**Loadbreak elbow connector with test point, 200 A, 25/28 kV**

**Who and why**
- Utility crews end underground cables at pad-mounted transformers and switches.
- They need an insulated elbow plug that a fitter mounts once on the dead cable. Line workers then plug and unplug it live, under load, with an insulated stick.
- They must be able to check for voltage without unplugging it.

**Volume**
- 100,000 a year.

**Must mate with**
- IEEE 386 bushing insert, 200 A, 25/28 kV loadbreak. Provisional relaxed socket sizes: cone 47.6 to 38.4 mm across, latch about 83 mm and end of nose 103 mm behind the shoulder, cuff bore 66 mm.
- The bushing's contact takes a 12.7 mm probe and needs metal to 17.5 mm beyond the shoulder. Its bore, lined to quench arcs, is open to 85 mm.
- Cable: insulation 20.45 to 26.92 mm across; aluminium conductor, 1/0 AWG stranded or 2/0 solid; 14 AWG drain wire.
- Stick hook: needs a 12 mm opening.

**Electrical**
- 16.2 kV to earth, 200 A continuous, 60 Hz.
- Withstand 45 kV AC, 84 kV DC, 140 kV impulse; corona extinction at 21.5 kV.
- Close onto a 10 kA fault for ten cycles.
- Voltage check point: at least 1 pF to the conductor, earthed when not in use.
- Outside surface earthed when mated.

**Handling**
- Plugging and pulling force 222 to 890 N; pulling point proof loaded to 2,224 N.
- Kit no heavier than 1.2 kg, as it is worked at the end of a stick.
- Housing, without its probe, within 230 mm along the bushing axis, 80 mm wide and 255 mm high.
- Fitters carry no torque wrench; the kit must let them tighten the contact correctly.

**Environment**
- −40 to 65 °C, outdoors, at times under water.

## Design

**What the voltage asks for**

Two things shape this plug: 16.2 kV between the conductor and a surface that a worker may touch, and a stick that pulls on it with up to 890 N, or 2,224 N at proof load. The first calls for solid rubber without air in it, the second for a hard path through that rubber.

I start at the crimp. A 15.9 mm barrel in a 19 mm bore leaves 1.6 mm of air. With plain insulation from there to an earthed wall at 22.4 mm radius, the air at the barrel sees 16.2 / (7.94 × (ln(9.5/7.94) + ln(22.4/9.5)/3)) = 4.4 kV/mm. Air breaks down at about 3, so it would discharge all day. I therefore line the chamber with a conductive rubber insert that touches lug and probe. The air then lies at one potential, and the insulation works between two rubber surfaces bonded to it.

So the housing has three layers, all EPDM, which stays elastic at −40 °C and stands water: a conductive insert, insulation, and a conductive jacket 2 mm thick. Round the leg the insulation runs from 13 to 22.4 mm radius. Its peak stress is 16.2 / (13 × ln(22.4/13)) = 2.3 kV/mm in service and 20 kV/mm at the 140 kV impulse. The compound is ordered for at least 25. With an insert of 15 mm radius the leg would see 23 and the test point's foot 25, which leaves no margin, so I keep the insert's wall to 3.5 mm there. The margin is still modest. Another 7.4 mm all round would make the head 83 mm wide, over the 80 allowed, and add about 0.3 kg, which takes the kit past 1.2 kg. I draw 22.4 mm outside and need a void-free moulding; if the impulse sums below don't hold, leg and dome must grow.

**Where the earth stops**

At the cable, the earthed wall must leave the insulation gently. In the cable entrance it opens from the bore at 10 degrees, over 48 mm of length. The bore is 19 mm relaxed, so the smallest cable stretches it by 8% and the largest by 42%. That stretch, with grease, is the seal.

I would like jacket and entrance in one piece, but the jacket's leg is 44.8 mm inside. A 19 mm neck would have to stretch to 2.4 times its size to strip off that core. The entrance is therefore a moulding of its own, with a collar that laps 10.5 mm over the leg on conductive cement. Two tabs with 4.8 mm holes take the drain wire. Two EPDM bands sit in grooves of the collar. They are conductive, and therefore black: white ones would leave two rings of the outside unearthed.

At the bushing end the jacket stops 27 mm short of the cuff's mouth. Its thin end would blow out against the steel when the insulation is injected. A premoulded sleeve backs it, and the insulation bonds under the sleeve's 8 mm scarf and on to the mouth. An insulating sleeve would leave the last 72 mm of the outside unearthed. This one is conductive, sits on conductive cement and runs to the mouth, where it is 1.3 mm thick. The bore inside it stays insulating.

**Pulling eye and test point want the same place**

Both should face the worker. The eye has to sit on the probe axis: 54 mm lower, an 890 N pull would tilt the plug with 48 N·m. So the eye takes the back of the head and the test point goes 54 mm down the leg, where its cap clears the eye's bar by 10 mm. On the side of the leg, the cap would make the housing 107 mm wide.

A rubber eye alone would carry 2,224 N on about 145 mm², or 15 MPa, more than I would ask of filled EPDM. I bury two 2.5 mm plates of stainless 304 in it, spot welded back to back. Their feet bend apart into one base, 46 mm across. With 1,656 mm² of steel, the bond to the rubber sees 1.3 MPa. A single bent plate would have its foot on one side only and would peel.

The test point is a nickel-plated aluminium spool whose 23 mm foot faces the insert across 8.7 mm of insulation. Taking the leg's curve into account, 8.85 pF/m × 3 × 415 mm² / 10.1 mm gives about 1.1 pF. A 20 mm foot would give only 0.86. A glass-filled nylon ring holds the spool's head 5.5 mm off the jacket's neck. A conductive cap bridges the two and earths the spool, and its 14 mm eye takes the stick.

**Current and arc**

The lug must fit an aluminium conductor and hold a screwed copper probe. An aluminium barrel is friction welded to a copper head, so the joint between the metals is solid. Its 119 mm² wall carries 1.7 A/mm².

The probe is half-inch copper, tinned, screwed in with a 3/8-16 stud up to a shoulder. Its body is smallest at the wrench hole: 80 mm², 2.5 A/mm². The stud's relief has only 44 mm², but the shoulder shares the current there. Ten cycles at 10 kA warm 80 mm² of copper by about 13 K.

Bare copper to the tip would leave the arc free in the bushing's bore. I add a 59 mm follower of arc-quenching acetal at the same diameter. It fills the bore as the copper leaves, and the arc burns in a narrow gap between two gassing walls. Acetal alone would hang on a thin spigot, so a glass-fibre core runs 17 mm into the rod, glued and held by a bought 2 mm spring pin.

For tightening I use a wrench that limits itself: 3.5 mm spring wire, hooked into the probe's cross hole. A wire of 1,850 MPa bends for good at d³/6 × 1,850 = 13 N·m. The fitter turns until it gives.

**Making 100,000 a year**

Jacket, entrance, insert and cap are injected in conductive EPDM; the sleeve is pressed from it in a pot. The insulation comes last, through a 7 mm port in the button on top of the head, into an evacuated tool. Polished mandrels form the socket and the cable bore, so no parting line crosses the sealing cone. Plates are stamped in a progressive die. Rod, terminal and lug are turned, and the lug is then milled and tapped. The nylon ring is injection moulded, and the follower is moulded over its core, which is sawn from rod and drilled. The bands are cut from tube and the wrench is bent from wire.

**Order of assembly**

1. Weld the plates and mould the jacket round them.
2. Work the insert into the jacket; cement on entrance and sleeve; set all on mandrels.
3. Press the terminal into its ring and seat both in the jacket's neck.
4. Inject and cure the insulation, pull the mandrels, trim.
5. Fit the bands, test electrically, push on the cap.
6. Mould the follower on its core; glue and pin it into the rod.
7. On site, crimp the lug, push it up the bore either way round, and screw in the probe.

**Check against the brief**

- Volume: every shaped piece has a series process; the presses needed for 100,000 a year are still to be worked out.
- Size: met, 206.9 × 72.6 × 229 mm over cap, cuff and button, within 230 × 80 × 255.
- Mass: met, 1.02 kg of the 1.2 allowed.
- Bushing fit: to be tested. Socket and probe follow the provisional sizes and have not been gauged to the standard. The copper ends 17.5 mm beyond the shoulder, the least the contact needs, so the rod's length may only be toleranced upward.
- Cable range: to be tested. The bore is stretched by every size, but pushing in the largest cable may take 180 to 360 N, greased. The barrel's 10 mm hole takes both conductors; the crimps are still to be tried.
- Drain wire and hook: met, with 4.8 mm holes for the 1.6 mm wire and eyes of 16 and 14 mm against the 12 needed.
- Withstand and corona: to be tested. At the test point's foot the insulation thins to 8.7 mm: 140 / (13 × ln(21.7/13)) = 21 kV/mm leaves about 19%, before any effect of edges. Behind the lug, 9.3 mm over the insert's 13 mm rounding would see 140 / (13 × ln(22.3/13)) = 20 on a cylinder, but 140 × 22.3 / (13 × 9.3) = 26 on a sphere. It curves both ways, so no margin is shown. The field there and at the insert's rounded ends is still to be calculated; where it is too high, rounding or insulation must grow.
- 200 A: to be tested for temperature rise.
- Fault closing: the copper's heating is small, 13 × (80/44)² = 43 K even if the stud's relief carried it all; the arc is to be tested.
- Check point: to be tested. 1.1 pF is close to the 1 pF limit; if it measures less, the foot and the ring's bore must widen. The capped spool is earthed.
- Earthed outside: met. Jacket, entrance, sleeve, bands and cap are all conductive; insulation shows only as a 1.7 mm rim inside the mouth and a 7 mm plug, which fills the earthed filling port, about 11 mm long. From the mouth to the drain wire, 25.5 cm of 100 ohm cm rubber with at least 2.4 cm² of section have about 100 × 25.5 / 2.4 = 1,060 ohm. Some 100 pF to the conductor drive 16,200 × 2π × 60 × 100 pF = 0.6 mA through it, which lifts the mouth by less than 1 V.
- Live unplugging: to be tested for flashover, as the earthed mouth lies only 29 mm from the drawn probe's copper. If it fails, the insulation must cover the sleeve's end.
- Operating force: to be tested.
- Proof load: to be tested. I estimate a peak of 215 MPa in the plates, but annealed 304 is only sure to yield above 205. The strip must be ordered quarter-hard, or thicker.
- Tightening: to be tested; the wire's bending moment is only calculated, and its shank twists for good sooner, at π × d³/12 × 1,850/√3 = 12 N·m. The torque measured at the probe must set the wire's diameter.
- Temperature and water: to be tested.

The bonded housing can't be repaired. A worn probe can be unscrewed and replaced on the dead cable.

design.py (build123d, millimetres) builds the pieces and their assembly, and ends with product, the parts list, where each made piece names the folder of its shop programs. Its other words: bodies: what moves as one, the first standing still; joins: how the copies of a body hold; joints: a tree, each at 0 in the pose drawn; holds_by: the pair that keeps a setting, or hand, or load; stops: copies that meet at the end of a range; order: each copy with the way it comes from, and how far; show: about six seconds of the product at work; stands: false if it is held, hung or bolted down; mounted: what a wall, door or bench holds; comes_out: pulls right out; beside: lies by the product; in_place: wound, tied or threaded where it sits; yearly: how many are made in a year; spec: the ratings, loads, sizes and flows of such a product; tools: tool points with their payload.

FILE: design.py
"""Loadbreak elbow connector with test point, 200 A, 25/28 kV."""
from functools import cache
from math import radians, tan

from build123d import *


# Jacket. The housing's sizes run from where the probe axis (x) crosses the cable axis (z).
AXIS_HEIGHT = 191
WALL = 2
HEAD_R, TAPER_X, RIB_X0, RIB_X1 = 34, 49.5, 59, 62.5
BACK_R, BACK_X, BAR_X, BAR_W = 25.5, -28.5, -38, 51.5
DOME_X, DOME_R, DOME_ROUND = -22.8, 25, 18
JACKET_END_X = 109.5
BUTTON_R, BUTTON_T, BUTTON_Z, BUTTON_NECK_R = 10.7, 4.8, 38, 7.2
PORT_R = 3.5  # the insulation is injected through the button
LEG_R, LEG_BLEND = 24.4, 5
LAP_Z = -94  # the leg ends inside the cable entrance's collar
EYE_X, EYE_T, EYE_ROOT_W, EYE_TIP_W, EYE_EDGE = -63.8, 12, 32, 24.5, 1.5
EYE_HOLE, EYE_HOLE_ROUND, EYE_HOLE_X0, EYE_HOLE_X1 = 16.5, 8, -56.5, -40.5
LOCATOR_D, LOCATORS = 1.5, [(-60, 0), (-33, 17), (-33, -17)]  # left by the eye plates' holding pins
TEST_Z, BOSS_R, BOSS_X = -54, 18.2, -27.5

# Cable entrance
COLLAR_R, COLLAR_Z0, COLLAR_Z1 = 27.8, -100.5, -83.5
BAND_W, BAND_T, BAND_PITCH = 3.5, 1.5, 7.4  # depth of the seats
BAND_ZS = [(COLLAR_Z0 + COLLAR_Z1 + side * BAND_PITCH) / 2 for side in (1, -1)]
CONE_R, CONE_Z = 20, -105
NECK_R, NECK_Z = 13, -153
FLARE_R, FLARE_Z, BEAD_R, BEAD_T = 14.2, -177, 15.8, 3.2
TAB_X, TAB_Z, TAB_R, TAB_T, TAB_HOLE = 23.3, -118, 6.3, 8, 4.8
TAB_FLANK, TAB_OVER, TAB_UNDER = 12, 25, 4  # the flanks' length and slopes

CUFF_R, CUFF_BORE_R, CUFF_SEAL_R, MOUTH_X = 36.3, 33.3, 32.7, 136.6
SLEEVE_X0 = 65  # premoulded: it backs the jacket's thin end, which the insulation's shot would blow out to the steel
SCARF_X, SCARF_R = 117.5, 35  # beyond the jacket the sleeve thins to this bore, which earths the cuff to its mouth round the insulation
SHOULDER_X, MOAT_R, MOAT_DEPTH = 124.3, 28.3, 2
LIP_X, LIP_R, LIP_T = 127.3, 23.8, 1.5  # the root of the bushing's cone spreads the lip into the moat
THROAT_X, THROAT_R = 56.5, 19.2
LOCK_X, LOCK_R, LOCK_ROUND, LOCK_RAMP_X = 41.1, 16.4, 2.5, 45.5  # locking ring, before its crest is rounded
RECESS_X0, RECESS_X1, RECESS_R = 35.7, 38.3, 19.7  # takes the bead of the bushing's nose
NOSE_X, NOSE_R, FLOOR_X, FLOOR_R = 29, 13, 21, 11.2
SEAT_R, SEAT_L = 7.2, 2  # keeps the rubber clear of the probe's seat on the lug

# Cable bore for insulation of 20.45 to 26.92, and conductive insert
BORE_R, ENTRY_R, POCKET_Z = 9.5, 14, 5.5
SCREEN_R, SCREEN_Z, SCREEN_RAMP = 10.25, -164, 4  # the step that grips the cable's screen
STRESS_CONE_Z0, STRESS_CONE_Z1, STRESS_CONE_R = -153, -97, 22.1
INSERT_LEG_R, INSERT_END_Z = 13, -88
CURL_R, CURL_SINK = 1.5, 0.1  # the insert's ends curl away from cable and bushing
INSERT_BACK_X, INSERT_BACK_R, INSERT_ROUND = -13.5, 16.5, 13
INSERT_HEAD_X, INSERT_HEAD_R = 38, 23
GRIP = 0.3  # stretch a side, of bands, collar and sleeve on their seats and the insert on the probe

# Eye plates, two back to back, whose feet span the back of the head: y runs from the sole to the tip
PLATE_T, PLATE_BEND_R, PLATE_W, PLATE_X, COVER = 2.5, 4, 46, -24, 1
FOOT_L, FOOT_CHAMFER, FOOT_ROUND = 23, 13.5, 4
FOOT_HOLE, FOOT_HOLES = 4.5, [(-10, 14), (0, 14), (10, 14)]  # the rubber keys through them
PLATE_BEND_Y = PLATE_BEND_R + PLATE_T
PLATE_BAR_Y = PLATE_X - BAR_X - COVER
PLATE_TIP_Y = PLATE_X - EYE_X - COVER
PLATE_SIDE = [(EYE_ROOT_W / 2 - COVER, PLATE_BAR_Y, 2), (EYE_TIP_W / 2 - COVER, PLATE_TIP_Y, 3)]
PLATE_HOLE_SIDE = [(EYE_HOLE / 2 + COVER, PLATE_X - EYE_HOLE_X1 - COVER, 2),
                   (EYE_HOLE / 2 + COVER, PLATE_X - EYE_HOLE_X0 + COVER, EYE_HOLE_ROUND + COVER)]

# Test point: each piece's z points away from the cable
TEST_R, TEST_BORE_R, TEST_NECK_X = 16, 13.5, -32.5
WELL_R, WELL_X0, WELL_X1 = 16, -27, -23.5  # room round the terminal's foot
RING_L, RING_SPIGOT, RING_FLOOR, RING_BORE_R, RING_SEAT_R, RING_ROUND = 5.5, 2.5, 2.2, 11.7, 12.9, 0.5
GROOVE_R, GROOVE_W, TERMINAL_TOP, TERMINAL_LEAD = 14.6, 2.5, 2, 1.6
SPIGOT_R = RING_SEAT_R + 0.04  # pressed into the ring, so that no rubber gets under the terminal's head
SPIGOT_L, SPIGOT_LEAD, STEM_R = 2.5, 0.4, 4.5
PICKUP_R, PICKUP_T, PICKUP_Z, PICKUP_ROUND = 11.5, 4, -16.3, 1.8
CAP_X, CAP_R, CAP_L, CROWN_R, CROWN_L = -28, 18, 13.5, 5.5, 20
CAP_EYE_AT, CAP_EYE_R, CAP_EYE_T, CAP_HOLE, CAP_HOLE_EDGE = 28.5, 13.8, 12, 14, 1
CAP_GRIP = 0.6  # the skirt's seal
RING_END_X = TEST_NECK_X - RING_L

# Lug for 1/0 stranded or 2/0 solid conductor
LUG_D, LUG_TOP, WELD_Z, LUG_CHAMFER = 18, 10, -16, 1
FLAT_X, FLAT_Z = 6.3, -9
LEAD_D = 9.8  # countersunk in both flats, so that either may face the probe
BARREL_D, BARREL_L, BARREL_BORE, BARREL_DEPTH = 5 / 8 * IN, 54, 10, 46
THREAD_D, THREAD_PITCH = 3 / 8 * IN, IN / 16  # 3/8-16 UNC

# Probe, for the bushing's half-inch contact: z runs from the rod's shoulder to the tip
ROD_D, ROD_L, ROD_CHAMFER = IN / 2, 135.5, 0.4
STUD_L, PILOT_D, PILOT_L = 14.4, 7.4, 1
RELIEF_D, RELIEF_L = 7.5, 1.5  # the thread runs out in it
EASE, EASE_L = 0.2, 1  # leads the shoulder through the insert
WAIST_D, WAIST_Z0, WAIST_Z1, WAIST_RAMP = 10.5, 16, 35, 3
CENTRE_DEPTH = 2.5  # for the lathe's centre
WRENCH_HOLE, WRENCH_HOLE_Z = 3.7, 109
PIN_D, PIN_L, PIN_Z, PIN_WALL, PIN_SLIT = 2, 12, 127, 0.4, 0.2  # ISO 8752 as fitted; 2.3 to 2.4 across when free
CORE_D, CORE_IN, CORE_OUT, CORE_BORE, CORE_BORE_DEPTH = IN / 4, 17, 56, 6.5, 18
CORE_HOLE, CORE_HOLE_ZS = 2.5, (PIN_Z - ROD_L, 8, 48)  # one for the pin, two that lock both ends of the follower
FOLLOWER_L, TIP_L, TIP_D = 59, 6, 8.5
NOTCH_Z, NOTCH_W, NOTCH_DEPTH = 2.5, 2, 0.4

# Wrench: hard-drawn wire of 1850 MPa, which bends for good at about 13 N m
WIRE_D, WIRE_BEND_R = 3.5, 7
HOOK_L, SHANK_L, HANDLE_L = 14.5, 90, 97

DRILL_POINT = 0.3  # of the diameter, at 118 degrees
UP = (Align.CENTER, Align.CENTER, Align.MIN)

# Places in the housing
JACKET_AT = Pos((PLATE_X + EYE_X) / 2, 0, 0)  # the jacket's origin is the middle of the eye plates, toward which it shrinks
PLATES_AT = [Plane((PLATE_X, 0, 0), x_dir=(0, 0, side), z_dir=(0, -side, 0)).location for side in (1, -1)]
SLEEVE_AT = Pos(SLEEVE_X0, 0, 0) * Rot(0, 90, 0)
RING_AT, TERMINAL_AT, CAP_AT = (Pos(x, 0, TEST_Z) * Rot(0, -90, 0) for x in (TEST_NECK_X, RING_END_X, CAP_X))
PROBE_AT = Pos(FLAT_X, 0, 0) * Rot(0, 90, 0)


def outline(*corners, plane=Plane.XZ):
    """A sketch through the corners (u, v), or (u, v, radius) where they are rounded."""
    with BuildSketch(plane) as s:
        with BuildLine():
            Polyline(*[c[:2] for c in corners], close=True)
        make_face()
        for u, v, *radius in corners:
            if radius:
                fillet(s.vertices().sort_by_distance((u, v, 0))[0], *radius)
    return s.sketch


def both_sides(side):
    """The corners of an outline that is symmetric about u = 0."""
    return [*side, *[(-u, *rest) for u, *rest in reversed(side)]]


def crossings(part):
    """The edges along which round bodies run into each other."""
    return part.edges().filter_by(GeomType.BSPLINE)


def rims(part):
    """The edges of both sides of a flat lug."""
    return part.faces().filter_by(Plane.XZ).edges()


def pulling_eye():
    with BuildPart() as p:
        side = [(BAR_W / 2, PLATE_X), (BAR_W / 2, BAR_X, 3), (EYE_ROOT_W / 2, BAR_X, 2), (EYE_TIP_W / 2, EYE_X, 2.5)]
        extrude(outline(*both_sides(side), plane=Plane.ZX), EYE_T / 2, both=True)
        hole = [(EYE_HOLE / 2, EYE_HOLE_X1, 1), (EYE_HOLE / 2, EYE_HOLE_X0, EYE_HOLE_ROUND)]
        extrude(outline(*both_sides(hole), plane=Plane.ZX), EYE_T, both=True, mode=Mode.SUBTRACT)
        fillet(rims(p), EYE_EDGE)
        with BuildSketch(Plane.XZ.offset(PLATE_T), Plane.XZ.offset(-EYE_T / 2)):
            with Locations(*LOCATORS):
                Circle(LOCATOR_D / 2)
        extrude(amount=EYE_T / 2 - PLATE_T, mode=Mode.SUBTRACT)
    return p.part


def earth_tabs():
    with BuildPart() as p:
        with BuildSketch(Plane.XZ):
            with BuildLine():
                rim = CenterArc((TAB_X, TAB_Z), TAB_R, TAB_UNDER - 90, 180 - TAB_UNDER - TAB_OVER)
                lower = PolarLine(rim @ 0, TAB_FLANK, 180 + TAB_UNDER)
                upper = PolarLine(rim @ 1, TAB_FLANK, 180 - TAB_OVER)
                Line(lower @ 1, upper @ 1)
            make_face()
        extrude(amount=TAB_T / 2, both=True)
        with Locations(Plane.XZ * Pos(TAB_X, TAB_Z)):
            Hole(TAB_HOLE / 2)
        fillet(rims(p), 1)
        mirror(about=Plane.YZ)
    return p.part


@cache
def jacket_outside():
    with BuildPart() as p:
        # head and cable leg
        revolve(outline((BAR_X, 0), (BAR_X, BACK_R), (TAPER_X, HEAD_R), (RIB_X0, HEAD_R, 2), (RIB_X1, CUFF_R, 2),
                        (SLEEVE_X0, CUFF_R, 0.6), (SLEEVE_X0, HEAD_R), (JACKET_END_X, HEAD_R), (JACKET_END_X, 0)), Axis.X)
        revolve(outline((0, 0), (LEG_R, 0), (LEG_R, LAP_Z), (0, LAP_Z)))
        fillet(crossings(p), LEG_BLEND)
        split(bisect_by=Plane.YZ.offset(BACK_X))
        fillet(p.faces().sort_by(Axis.X)[0].edges(), 1.2)
        # test point's boss and neck
        with Locations(Plane.ZY * Pos(TEST_Z, 0)):
            Cylinder(BOSS_R, -BOSS_X, align=UP)
            fillet(p.edges(Select.NEW), 1)
            Cylinder(TEST_R, -TEST_NECK_X, align=UP)
        # filling button
        revolve(outline((0, 0), (BUTTON_NECK_R, 0), (BUTTON_NECK_R, BUTTON_Z - BUTTON_T, 1),
                        (BUTTON_R, BUTTON_Z - BUTTON_T, 2.3), (BUTTON_R, BUTTON_Z, 2.3), (0, BUTTON_Z)))
        add(pulling_eye())
    return p.part


@cache
def entrance_outside():
    foot = -AXIS_HEIGHT
    with BuildPart() as p:
        revolve(outline((0, COLLAR_Z1), (COLLAR_R, COLLAR_Z1, 1.8), (COLLAR_R, COLLAR_Z0, 1.8), (LEG_R, COLLAR_Z0),
                        (CONE_R, CONE_Z, 4), (NECK_R, NECK_Z, 20), (NECK_R, FLARE_Z), (FLARE_R, foot + BEAD_T),
                        (BEAD_R, foot + BEAD_T, 1.5), (BEAD_R, foot, 1.5), (0, foot)))
        add(earth_tabs())
        fillet(p.edges(Select.NEW), 0.8)
        # the bands' seats
        with BuildSketch(Plane.XZ):
            with Locations(*[(COLLAR_R, z) for z in BAND_ZS]):
                Rectangle(2 * BAND_T, BAND_W)
        revolve(mode=Mode.SUBTRACT)
    return p.part


def head_room():
    r = HEAD_R - WALL
    with BuildPart() as p:
        revolve(outline((DOME_X, 0), (DOME_X, DOME_R, DOME_ROUND), (TAPER_X, r), (JACKET_END_X, r, 1.5), (JACKET_END_X, HEAD_R),
                        (SCARF_X, SCARF_R), (MOUTH_X, SCARF_R), (MOUTH_X, 0)), Axis.X)
    return p.part


@cache
def jacket_room():
    with BuildPart() as p:
        add(head_room())
        revolve(outline((0, 0), (LEG_R - WALL, 0), (STRESS_CONE_R, LAP_Z), (0, LAP_Z)))
        fillet(crossings(p), LEG_BLEND)
    return p.part


def stress_cone():
    """The room in the cable entrance: the earthed wall leaves the cable at ten degrees, without a step."""
    with BuildPart() as p:
        revolve(outline((0, LAP_Z), (STRESS_CONE_R, LAP_Z), (STRESS_CONE_R, STRESS_CONE_Z1, 8), (CONE_R - WALL, CONE_Z, 8),
                        (BORE_R, STRESS_CONE_Z0), (0, STRESS_CONE_Z0)))
    return p.part


def collar_bore():
    r = LEG_R - GRIP
    with BuildPart() as p:
        revolve(outline((0, LAP_Z), (r, LAP_Z), (r, COLLAR_Z1 - 1), (LEG_R + GRIP, COLLAR_Z1), (0, COLLAR_Z1)))
    return p.part


def test_well():
    with BuildPart() as p:
        side = Plane.XY.offset(TEST_Z)
        revolve(outline((0, 0), (0, WELL_R), (WELL_X1, WELL_R, 2), (WELL_X0, TEST_BORE_R, 3),
                        (TEST_NECK_X, TEST_BORE_R, RING_ROUND), (TEST_NECK_X, TEST_BORE_R + 1), (RING_END_X, TEST_BORE_R + 1),
                        (RING_END_X, 0), plane=side), Axis(side.origin, side.x_dir))
    return p.part


@cache
def jacket_inside():
    with BuildPart() as p:
        add([jacket_room(), test_well()])
        Cylinder(PORT_R, BUTTON_Z, align=UP)
        fillet(p.edges(Select.NEW), 1.2)
    return p.part


@cache
def insert_outside():
    throat, curl_x = THROAT_R - CURL_SINK, THROAT_X - 2 * CURL_R
    bore, curl_z = BORE_R - CURL_SINK, INSERT_END_Z + 2 * CURL_R
    with BuildPart() as p:
        revolve(outline((INSERT_BACK_X, 0), (INSERT_BACK_X, INSERT_BACK_R, INSERT_ROUND), (INSERT_HEAD_X, INSERT_HEAD_R, 20),
                        (THROAT_X, INSERT_HEAD_R, 2.3), (THROAT_X, throat, CURL_R), (curl_x, throat), (curl_x, 0)), Axis.X)
        revolve(outline((0, 0), (INSERT_LEG_R, 0), (INSERT_LEG_R, INSERT_END_Z, 2),
                        (bore, INSERT_END_Z, CURL_R), (bore, curl_z), (0, curl_z)))
        fillet(crossings(p), LEG_BLEND)
    return p.part


def socket():
    """The room for the bushing: probe hole, nose, locking ring, cone, lip, shoulder and cuff."""
    hole_r, moat_x = ROD_D / 2 - GRIP, SHOULDER_X - MOAT_DEPTH
    with BuildPart() as p:
        revolve(outline((FLAT_X, 0), (FLAT_X, SEAT_R), (FLAT_X + SEAT_L, SEAT_R), (FLAT_X + 2 * SEAT_L, hole_r),
                        (FLOOR_X, hole_r, 1), (FLOOR_X, FLOOR_R, 2), (NOSE_X, NOSE_R, 8),
                        (RECESS_X0, RECESS_R, 2), (RECESS_X1, RECESS_R, 2), (LOCK_X, LOCK_R, LOCK_ROUND),
                        (LOCK_RAMP_X, THROAT_R, 2), (THROAT_X, THROAT_R), (LIP_X, LIP_R, 0.6),
                        (LIP_X, LIP_R + LIP_T, 0.6), (moat_x, LIP_R + LIP_T, 0.6), (moat_x, MOAT_R, 0.6),
                        (SHOULDER_X, MOAT_R, 0.6), (SHOULDER_X, CUFF_BORE_R, 1), (MOUTH_X - 3, CUFF_SEAL_R, 5),
                        (MOUTH_X, CUFF_BORE_R), (MOUTH_X, 0), plane=Plane.XY), Axis.X)
    return p.part


def cable_bore():
    with BuildPart() as p:
        revolve(outline((0, LUG_TOP), (LUG_D / 2, LUG_TOP, LUG_CHAMFER), (LUG_D / 2, POCKET_Z), (BORE_R, POCKET_Z - 2),
                        (BORE_R, SCREEN_Z + SCREEN_RAMP), (SCREEN_R, SCREEN_Z), (SCREEN_R, FLARE_Z, 10),
                        (FLARE_R - WALL, BEAD_T - AXIS_HEIGHT, 6), (ENTRY_R, -AXIS_HEIGHT), (0, -AXIS_HEIGHT)))
        # a flat keys the lug with its thread toward the probe
        extrude(outline((BORE_R + 1, FLAT_Z - 0.5), (FLAT_X, FLAT_Z + 2), (FLAT_X, LUG_TOP), (BORE_R + 1, LUG_TOP)),
                BORE_R, both=True, mode=Mode.SUBTRACT)
    return p.part


def make_eye_plate():
    half = PLATE_W / 2
    with BuildPart() as p:
        # bar, bend and foot
        extrude(outline((PLATE_BAR_Y, 0), (0, 0, PLATE_BEND_Y), (0, FOOT_L), (PLATE_T, FOOT_L),
                        (PLATE_T, PLATE_T, PLATE_BEND_R), (PLATE_BAR_Y, PLATE_T), plane=Plane.YZ), half, both=True)
        chamfer(p.edges().filter_by(Axis.Y).group_by(Axis.Z)[-1], FOOT_CHAMFER)
        fillet(p.edges().filter_by(Axis.Y).sort_by(Axis.Z)[-4:], FOOT_ROUND)
        with Locations(*[Plane.XZ * Pos(*at) for at in FOOT_HOLES]):
            Hole(FOOT_HOLE / 2)
        # loop
        extrude(outline(*both_sides([(half, PLATE_BEND_Y), (half, PLATE_BAR_Y), *PLATE_SIDE]), plane=Plane.XY), PLATE_T)
        extrude(outline(*both_sides(PLATE_HOLE_SIDE), plane=Plane.XY), PLATE_T, mode=Mode.SUBTRACT)
    return p.part


def make_jacket():
    outside, rooms = jacket_outside(), [jacket_inside(), *[place * make_eye_plate() for place in PLATES_AT]]
    with BuildPart() as p, Locations(JACKET_AT.inverse()):
        add(outside)
        for room in rooms:
            add(room, mode=Mode.SUBTRACT)
    return p.part


def make_cable_entrance():
    with BuildPart() as p:
        add(entrance_outside())
        for room in (collar_bore(), stress_cone(), cable_bore()):
            add(room, mode=Mode.SUBTRACT)
    return p.part


def make_conductive_insert():
    with BuildPart() as p:
        add(insert_outside())
        for room in (socket(), cable_bore()):
            add(room, mode=Mode.SUBTRACT)
    return p.part


def make_insulation():
    with BuildPart() as p:
        add([jacket_inside(), stress_cone()])
        for room in (insert_outside(), socket(), cable_bore(), RING_AT * make_test_ring(), TERMINAL_AT * make_test_terminal()):
            add(room, mode=Mode.SUBTRACT)
    return p.part


def make_cuff_sleeve():
    bore, lap, scarf, length = HEAD_R - GRIP, JACKET_END_X - SLEEVE_X0, SCARF_X - SLEEVE_X0, MOUTH_X - SLEEVE_X0
    with BuildPart() as p:
        revolve(outline((bore, 0), (CUFF_R, 0), (CUFF_R, length, 0.8), (SCARF_R, length), (SCARF_R, scarf),
                        (HEAD_R, lap), (bore, lap - WALL)))
    return p.part


def make_band():
    with BuildPart() as p:
        Cylinder(COLLAR_R, BAND_W)
        Hole(COLLAR_R - BAND_T - GRIP)
    return p.part


def make_test_ring():
    draft, step = 0.06, RING_L - GROOVE_W
    with BuildPart() as p:
        revolve(outline((RING_BORE_R, -RING_SPIGOT), (TEST_BORE_R - SPIGOT_LEAD, -RING_SPIGOT),
                        (TEST_BORE_R, SPIGOT_LEAD - RING_SPIGOT), (TEST_BORE_R, 0, RING_ROUND),
                        (TEST_R, 0), (TEST_R - draft, step, RING_ROUND), (GROOVE_R + draft, step, RING_ROUND),
                        (GROOVE_R, RING_L), (RING_SEAT_R, RING_L), (RING_SEAT_R, RING_FLOOR, RING_ROUND),
                        (RING_BORE_R + draft, RING_FLOOR, RING_ROUND)))
    return p.part


def make_test_terminal():
    waist = PICKUP_Z + PICKUP_T
    with BuildPart() as p:
        revolve(outline((0, PICKUP_Z), (PICKUP_R, PICKUP_Z, PICKUP_ROUND), (PICKUP_R, waist, PICKUP_ROUND), (STEM_R, waist),
                        (STEM_R, -SPIGOT_L), (SPIGOT_R - SPIGOT_LEAD, -SPIGOT_L), (SPIGOT_R, SPIGOT_LEAD - SPIGOT_L),
                        (SPIGOT_R, 0), (TEST_R, 0), (TEST_R, TERMINAL_TOP - TERMINAL_LEAD),
                        (TEST_R - TERMINAL_LEAD, TERMINAL_TOP), (0, TERMINAL_TOP)))
    return p.part


def cap_bore():
    # it grips the jacket's neck, and its rib snaps under the terminal's head
    groove, r = CAP_X - RING_END_X - GROOVE_W, TEST_R - CAP_GRIP
    floor = groove + GROOVE_W + TERMINAL_TOP
    with BuildPart() as p:
        revolve(outline((0, 0), (r + 1, 0), (r, 1), (r, groove), (GROOVE_R, groove + 1.2, 0.5),
                        (GROOVE_R, groove + GROOVE_W, 0.5), (r, groove + GROOVE_W), (r, groove + GROOVE_W + 0.2),
                        (r - TERMINAL_LEAD, floor), (PICKUP_R + 1, floor), (PICKUP_R, floor + 2.5, 1),
                        (CROWN_R, floor + 4.5), (0, floor + 4.5)))
    return p.part


def make_test_cap():
    with BuildPart() as p:
        # eye
        with BuildSketch(Plane.XZ):
            with BuildLine():
                top = CenterArc((0, CAP_EYE_AT), CAP_EYE_R, 0, 180)
                flanks = [TangentArc(top @ end, (side * (CAP_R - 1), CAP_L - 3), tangent=(0, -1)) for end, side in ((0, 1), (1, -1))]
                Line(flanks[0] @ 1, flanks[1] @ 1)
            make_face()
        extrude(amount=CAP_EYE_T / 2, both=True)
        fillet(rims(p), 1.8)
        with Locations(Plane.XZ * Pos(0, CAP_EYE_AT)):
            Hole(CAP_HOLE / 2)
        fillet(p.edges(Select.LAST).filter_by(GeomType.CIRCLE), CAP_HOLE_EDGE)
        # skirt and crown
        revolve(outline((0, 0), (CAP_R, 0, 0.6), (CAP_R, CAP_L, 2), (CROWN_R, CROWN_L), (0, CROWN_L)))
        add(cap_bore(), mode=Mode.SUBTRACT)
    return p.part


def make_lug_head():
    with BuildPart() as p:
        with Locations((0, 0, WELD_Z)):
            Cylinder(LUG_D / 2, LUG_TOP - WELD_Z, align=UP)
        chamfer(p.edges().sort_by(Axis.Z)[-1], LUG_CHAMFER)
        with Locations((0, 0, FLAT_Z)), GridLocations(2 * FLAT_X + LUG_D, 0, 2, 1):
            Box(LUG_D, LUG_D, LUG_TOP - FLAT_Z, align=UP, mode=Mode.SUBTRACT)
        with Locations(Plane.YZ.offset(FLAT_X), Plane.ZY.offset(FLAT_X)):
            CounterSinkHole(THREAD_D / 2, LEAD_D / 2, counter_sink_angle=90)
    return p.part


def make_lug_barrel():
    r, bore, floor = BARREL_D / 2, BARREL_BORE / 2, BARREL_DEPTH - BARREL_L
    with BuildPart() as p:
        revolve(outline((0, 0), (r, 0), (r, -BARREL_L), (bore, -BARREL_L), (bore, floor), (0, floor + DRILL_POINT * BARREL_BORE)))
        chamfer(p.faces().sort_by(Axis.Z)[0].edges(), LUG_CHAMFER)
    return p.part


def make_probe_rod():
    r, thread, pilot, relief, bore = ROD_D / 2, THREAD_D / 2, PILOT_D / 2, RELIEF_D / 2, CORE_BORE / 2
    start, floor = PILOT_L - STUD_L, ROD_L - CORE_BORE_DEPTH
    with BuildPart() as p:
        revolve(outline((0, CENTRE_DEPTH - STUD_L), (CENTRE_DEPTH * tan(radians(30)), -STUD_L),
                        (pilot - ROD_CHAMFER, -STUD_L), (pilot, ROD_CHAMFER - STUD_L), (pilot, start),
                        (thread, start + thread - pilot), (thread, relief - thread - RELIEF_L), (relief, -RELIEF_L),
                        (relief, 0, 0.4), (r - EASE, 0), (r, EASE_L),
                        (r, WAIST_Z0), (WAIST_D / 2, WAIST_Z0 + WAIST_RAMP), (WAIST_D / 2, WAIST_Z1 - WAIST_RAMP),
                        (r, WAIST_Z1), (r, ROD_L - ROD_CHAMFER), (r - ROD_CHAMFER, ROD_L), (bore, ROD_L), (bore, floor),
                        (0, floor - DRILL_POINT * CORE_BORE)))
        for z, d in ((WRENCH_HOLE_Z, WRENCH_HOLE), (PIN_Z, PIN_D)):
            with Locations(Plane.XZ * Pos(0, z)):
                Hole(d / 2)
    return p.part


def make_follower_core():
    with BuildPart() as p:
        with Locations((0, 0, -CORE_IN)):
            Cylinder(CORE_D / 2, CORE_IN + CORE_OUT, align=UP)
        with Locations(*[Plane.XZ * Pos(0, z) for z in CORE_HOLE_ZS]):
            Hole(CORE_HOLE / 2)
    return p.part


def make_arc_follower():
    r = ROD_D / 2
    with BuildPart() as p:
        revolve(outline((0, 0), (r, 0, 0.5), (r, NOTCH_Z - NOTCH_W / 2), (r - NOTCH_DEPTH, NOTCH_Z, 1), (r, NOTCH_Z + NOTCH_W / 2),
                        (r, FOLLOWER_L - TIP_L, 6), (TIP_D / 2, FOLLOWER_L, 1), (0, FOLLOWER_L)))
        add(make_follower_core(), mode=Mode.SUBTRACT)
    return p.part


def make_cross_pin():
    with BuildPart() as p:
        Cylinder(PIN_D / 2, PIN_L, align=UP)
        chamfer(p.edges().filter_by(GeomType.CIRCLE), 0.2)
        Hole(PIN_D / 2 - PIN_WALL)
        Box(PIN_SLIT, PIN_D, PIN_L, align=(Align.CENTER, Align.MIN, Align.MIN), mode=Mode.SUBTRACT)
    return p.part


def make_wrench():
    with BuildPart() as p:
        with BuildLine():
            FilletPolyline((0, HOOK_L), (0, 0), (SHANK_L, 0), (SHANK_L, HANDLE_L), radius=WIRE_BEND_R)
        with BuildSketch(Plane.XZ.offset(-HOOK_L)):
            Circle(WIRE_D / 2)
        sweep()
    return p.part


if __name__ == "__main__":
    housing = Pos(0, 0, AXIS_HEIGHT)
    probe = housing * PROBE_AT
    assembly = Compound(children=[
        housing * JACKET_AT * make_jacket(),  # Jacket-1
        *[housing * place * make_eye_plate() for place in PLATES_AT],  # Eye plate
        housing * make_cable_entrance(),  # Cable entrance-1
        housing * make_conductive_insert(),  # Conductive insert-1
        housing * make_insulation(),  # Insulation-1
        housing * SLEEVE_AT * make_cuff_sleeve(),  # Cuff sleeve-1
        *[housing * Pos(0, 0, z) * make_band() for z in BAND_ZS],  # Band
        housing * RING_AT * make_test_ring(),  # Test ring-1
        housing * TERMINAL_AT * make_test_terminal(),  # Test terminal-1
        housing * CAP_AT * make_test_cap(),  # Test cap-1
        housing * make_lug_head(),  # Lug head-1
        housing * Pos(0, 0, WELD_Z) * make_lug_barrel(),  # Lug barrel-1
        probe * make_probe_rod(),  # Probe rod-1
        probe * Pos(0, 0, ROD_L) * make_follower_core(),  # Follower core-1
        probe * Pos(0, 0, ROD_L) * make_arc_follower(),  # Arc follower-1
        probe * Pos(0, PIN_L / 2, PIN_Z) * Rot(90, 0, 0) * make_cross_pin(),  # Cross pin-1
        Pos(20, 45, WIRE_D / 2) * make_wrench(),  # Wrench-1
    ])

PROBE_TURNS = 9
UNC = {"d": THREAD_D, "pitch": THREAD_PITCH}

# The compounds that are ordered; "material" gives only their base polymer
CONDUCTIVE = "semiconducting EPDM, carbon black filled, peroxide cured, 100 ohm cm at most"
INSULATING = "insulating EPDM, calcined clay filled, peroxide cured, 1e15 ohm cm and 25 kV/mm at least"
QUENCHING = "arc-quenching acetal, melamine filled"

product = {
    "name": "Loadbreak elbow connector with test point",
    "yearly": 100000,
    "pieces": {
        "Jacket": {"folder": "jacket", "material": "rubber EPDM", "compound": CONDUCTIVE, "finish": "black rubber"},
        "Cable entrance": {"folder": "cable_entrance", "material": "rubber EPDM", "compound": CONDUCTIVE, "finish": "black rubber"},
        "Conductive insert": {"folder": "conductive_insert", "material": "rubber EPDM", "compound": CONDUCTIVE, "finish": "black rubber"},
        "Test cap": {"folder": "test_cap", "material": "rubber EPDM", "compound": CONDUCTIVE, "finish": "black rubber"},
        "Insulation": {"folder": "insulation", "material": "rubber EPDM", "compound": INSULATING, "finish": "#484848 rubber"},
        "Cuff sleeve": {"folder": "cuff_sleeve", "material": "rubber EPDM", "compound": CONDUCTIVE, "finish": "black rubber"},
        "Band": {"folder": "band", "material": "rubber EPDM", "compound": CONDUCTIVE, "finish": "black rubber"},
        "Eye plate": {"folder": "eye_plate", "material": "stainless steel 304", "finish": "stainless steel"},
        "Test ring": {"folder": "test_ring", "material": "PA6-GF30 V0", "finish": "#d8d0b8 plastic"},
        "Test terminal": {"folder": "test_terminal", "material": "aluminium 6061-T6", "finish": "nickel"},
        "Lug head": {"folder": "lug_head", "material": "copper ETP", "finish": "copper",
                     "threads": [{"male": False, **UNC, "from": [FLAT_X, 0, 0], "to": [-FLAT_X, 0, 0]}]},
        "Lug barrel": {"folder": "lug_barrel", "material": "aluminium 1350", "finish": "aluminium"},
        "Probe rod": {"folder": "probe_rod", "material": "copper ETP", "finish": "tin",
                      "threads": [{"male": True, **UNC, "from": [0, 0, -RELIEF_L], "to": [0, 0, PILOT_L - STUD_L]}]},
        "Follower core": {"folder": "follower_core", "material": "pultruded GRP", "finish": "#cfd4b8 plastic"},
        "Arc follower": {"folder": "arc_follower", "material": "acetal (POM)", "compound": QUENCHING, "finish": "#dcdcdc plastic"},
        "Cross pin": {"bought": f"slotted spring pin ISO 8752 {PIN_D} x {PIN_L}", "material": "stainless spring steel 301",
                      "finish": "stainless steel"},
        "Wrench": {"folder": "wrench", "material": "spring steel", "finish": "zinc steel"},
    },
    "bodies": {
        "housing": ["Jacket-1"],
        "cap": ["Test cap-1"],
        "probe": ["Probe rod-1", "Follower core-1", "Arc follower-1", "Cross pin-1"],
    },
    "joins": [
        ["Eye plate-1", "Eye plate-2", "weld"],  # two spots through the bars
        *[["Jacket-1", copy, "overmould"] for copy in ("Eye plate-1", "Eye plate-2")],
        # Both laps are coated with conductive rubber cement, which cures with the insulation
        *[[copy, "Jacket-1", "glue"] for copy in ("Cable entrance-1", "Cuff sleeve-1")],
        *[["Insulation-1", copy, "overmould"]
          for copy in ("Jacket-1", "Cable entrance-1", "Conductive insert-1", "Cuff sleeve-1", "Test ring-1", "Test terminal-1")],
        ["Test terminal-1", "Test ring-1", "press"],
        ["Lug head-1", "Lug barrel-1", "weld"],  # a rotary friction weld of solid slugs, which are machined afterwards
        ["Arc follower-1", "Follower core-1", "overmould"],
        ["Follower core-1", "Probe rod-1", "glue"],  # epoxy fills the play in the bore and round the pin
        ["Cross pin-1", "Probe rod-1", "press"],
    ],
    "joints": [
        # The cap can also be turned on its seat
        {"name": "cap", "type": "slide", "on": "housing", "moves": "cap", "at": [CAP_X, 0, AXIS_HEIGHT + TEST_Z],
         "axis": [-1, 0, 0], "range": [0, 40], "comes_out": True, "holds_by": ["Test cap-1", "Test terminal-1"]},
        # The probe is tightened on its shoulder, and is free of the thread after these turns
        {"name": "probe", "type": "screw", "on": "housing", "moves": "probe", "at": [FLAT_X, 0, AXIS_HEIGHT],
         "axis": [1, 0, 0], "pitch": THREAD_PITCH, "range": [0, 360 * PROBE_TURNS], "comes_out": True},
    ],
    "stops": [
        {"joint": "cap", "at": 0, "between": ["Test cap-1", "Test terminal-1"]},
        {"joint": "probe", "at": 0, "between": ["Probe rod-1", "Lug head-1"]},
    ],
    "order": [
        {"put": ["Eye plate-1"]},
        {"put": ["Eye plate-2"], "from": [0, 1, 0], "travel": 10},
        {"put": ["Jacket-1"], "from": [1, 0, 0], "travel": 50},  # moulded round the plates, not slid on
        {"put": ["Conductive insert-1"], "from": [1, 0, 0], "travel": 140},  # flexed in round the bend, leg first
        {"put": ["Cable entrance-1"], "from": [0, 0, -1], "travel": 15},
        {"put": ["Cuff sleeve-1"], "from": [1, 0, 0], "travel": 55},
        {"group": "test point", "steps": [{"put": ["Test ring-1"]}, {"put": ["Test terminal-1"], "from": [-1, 0, 0], "travel": 25}]},
        {"put": ["@test point"], "from": [-1, 0, 0], "travel": 50},
        {"put": ["Insulation-1"], "in_place": "poured"},  # injected and cured in a press
        {"put": ["Band-1"], "from": [0, 0, -1], "travel": 110},  # each band is stretched over tabs and collar
        {"put": ["Band-2"], "from": [0, 0, -1], "travel": 110},
        {"put": ["Test cap-1"], "from": [-1, 0, 0], "travel": 40},
        {"group": "lug", "steps": [{"put": ["Lug head-1"]}, {"put": ["Lug barrel-1"], "from": [0, 0, -1], "travel": 10}]},
        {"put": ["@lug"], "from": [0, 0, -1], "travel": 210},
        # The follower is moulded round its core, not slid on
        {"group": "follower", "steps": [{"put": ["Follower core-1"]}, {"put": ["Arc follower-1"], "from": [1, 0, 0], "travel": 60}]},
        {"group": "probe", "steps": [{"put": ["Probe rod-1"]}, {"put": ["@follower"], "from": [1, 0, 0], "travel": 25},
                                     {"put": ["Cross pin-1"], "from": [0, -1, 0], "travel": 15}]},
        {"put": ["@probe"], "from": [1, 0, 0], "travel": 150},
        {"put": ["Wrench-1"], "from": [0, 0, 1], "travel": 10},
    ],
    "show": [
        {"move": {"probe": 360 * PROBE_TURNS}, "seconds": 1.5},
        {"move": {"probe": 0}, "seconds": 1.5},
        {"move": {"cap": 40}, "seconds": 1.5},
        {"move": {"cap": 0}, "seconds": 1.5},
    ],
    "spec": {"volts": 28000, "amps": 200, "hz": 60, "ka": 10, "bil_kv": 140, "watts_lost": 2, "grams": 1020,
             "size": [None, 2 * CUFF_R, AXIS_HEIGHT + BUTTON_Z],
             "mates": [["Insulation-1", "IEEE 386 loadbreak socket 200 A 25/28 kV", [SHOULDER_X, 0, AXIS_HEIGHT], [1, 0, 0]],
                       ["Cable entrance-1", "cable insulation 20.45 to 26.92", [0, 0, 0], [0, 0, -1]],
                       ["Lug barrel-1", "conductor 1/0 AWG stranded", [0, 0, AXIS_HEIGHT + WELD_Z - BARREL_L], [0, 0, -1]]],
             "swap": {"pull": [-1, 0, 0], "grip": "Jacket-1", "live": True, "tools": True},
             "loads": [{"on": "Eye plate-1", "newtons": 2224, "way": [-1, 0, 0], "at": [EYE_HOLE_X0 - COVER, 0, AXIS_HEIGHT]},
                       {"joint": "probe", "newton_metres": 13.6}]},
    "beside": ["Wrench-1"],
    "stands": False,
    "mounted": ["Insulation-1"],  # the bushing holds it by this cone and by the insert's locking ring
}
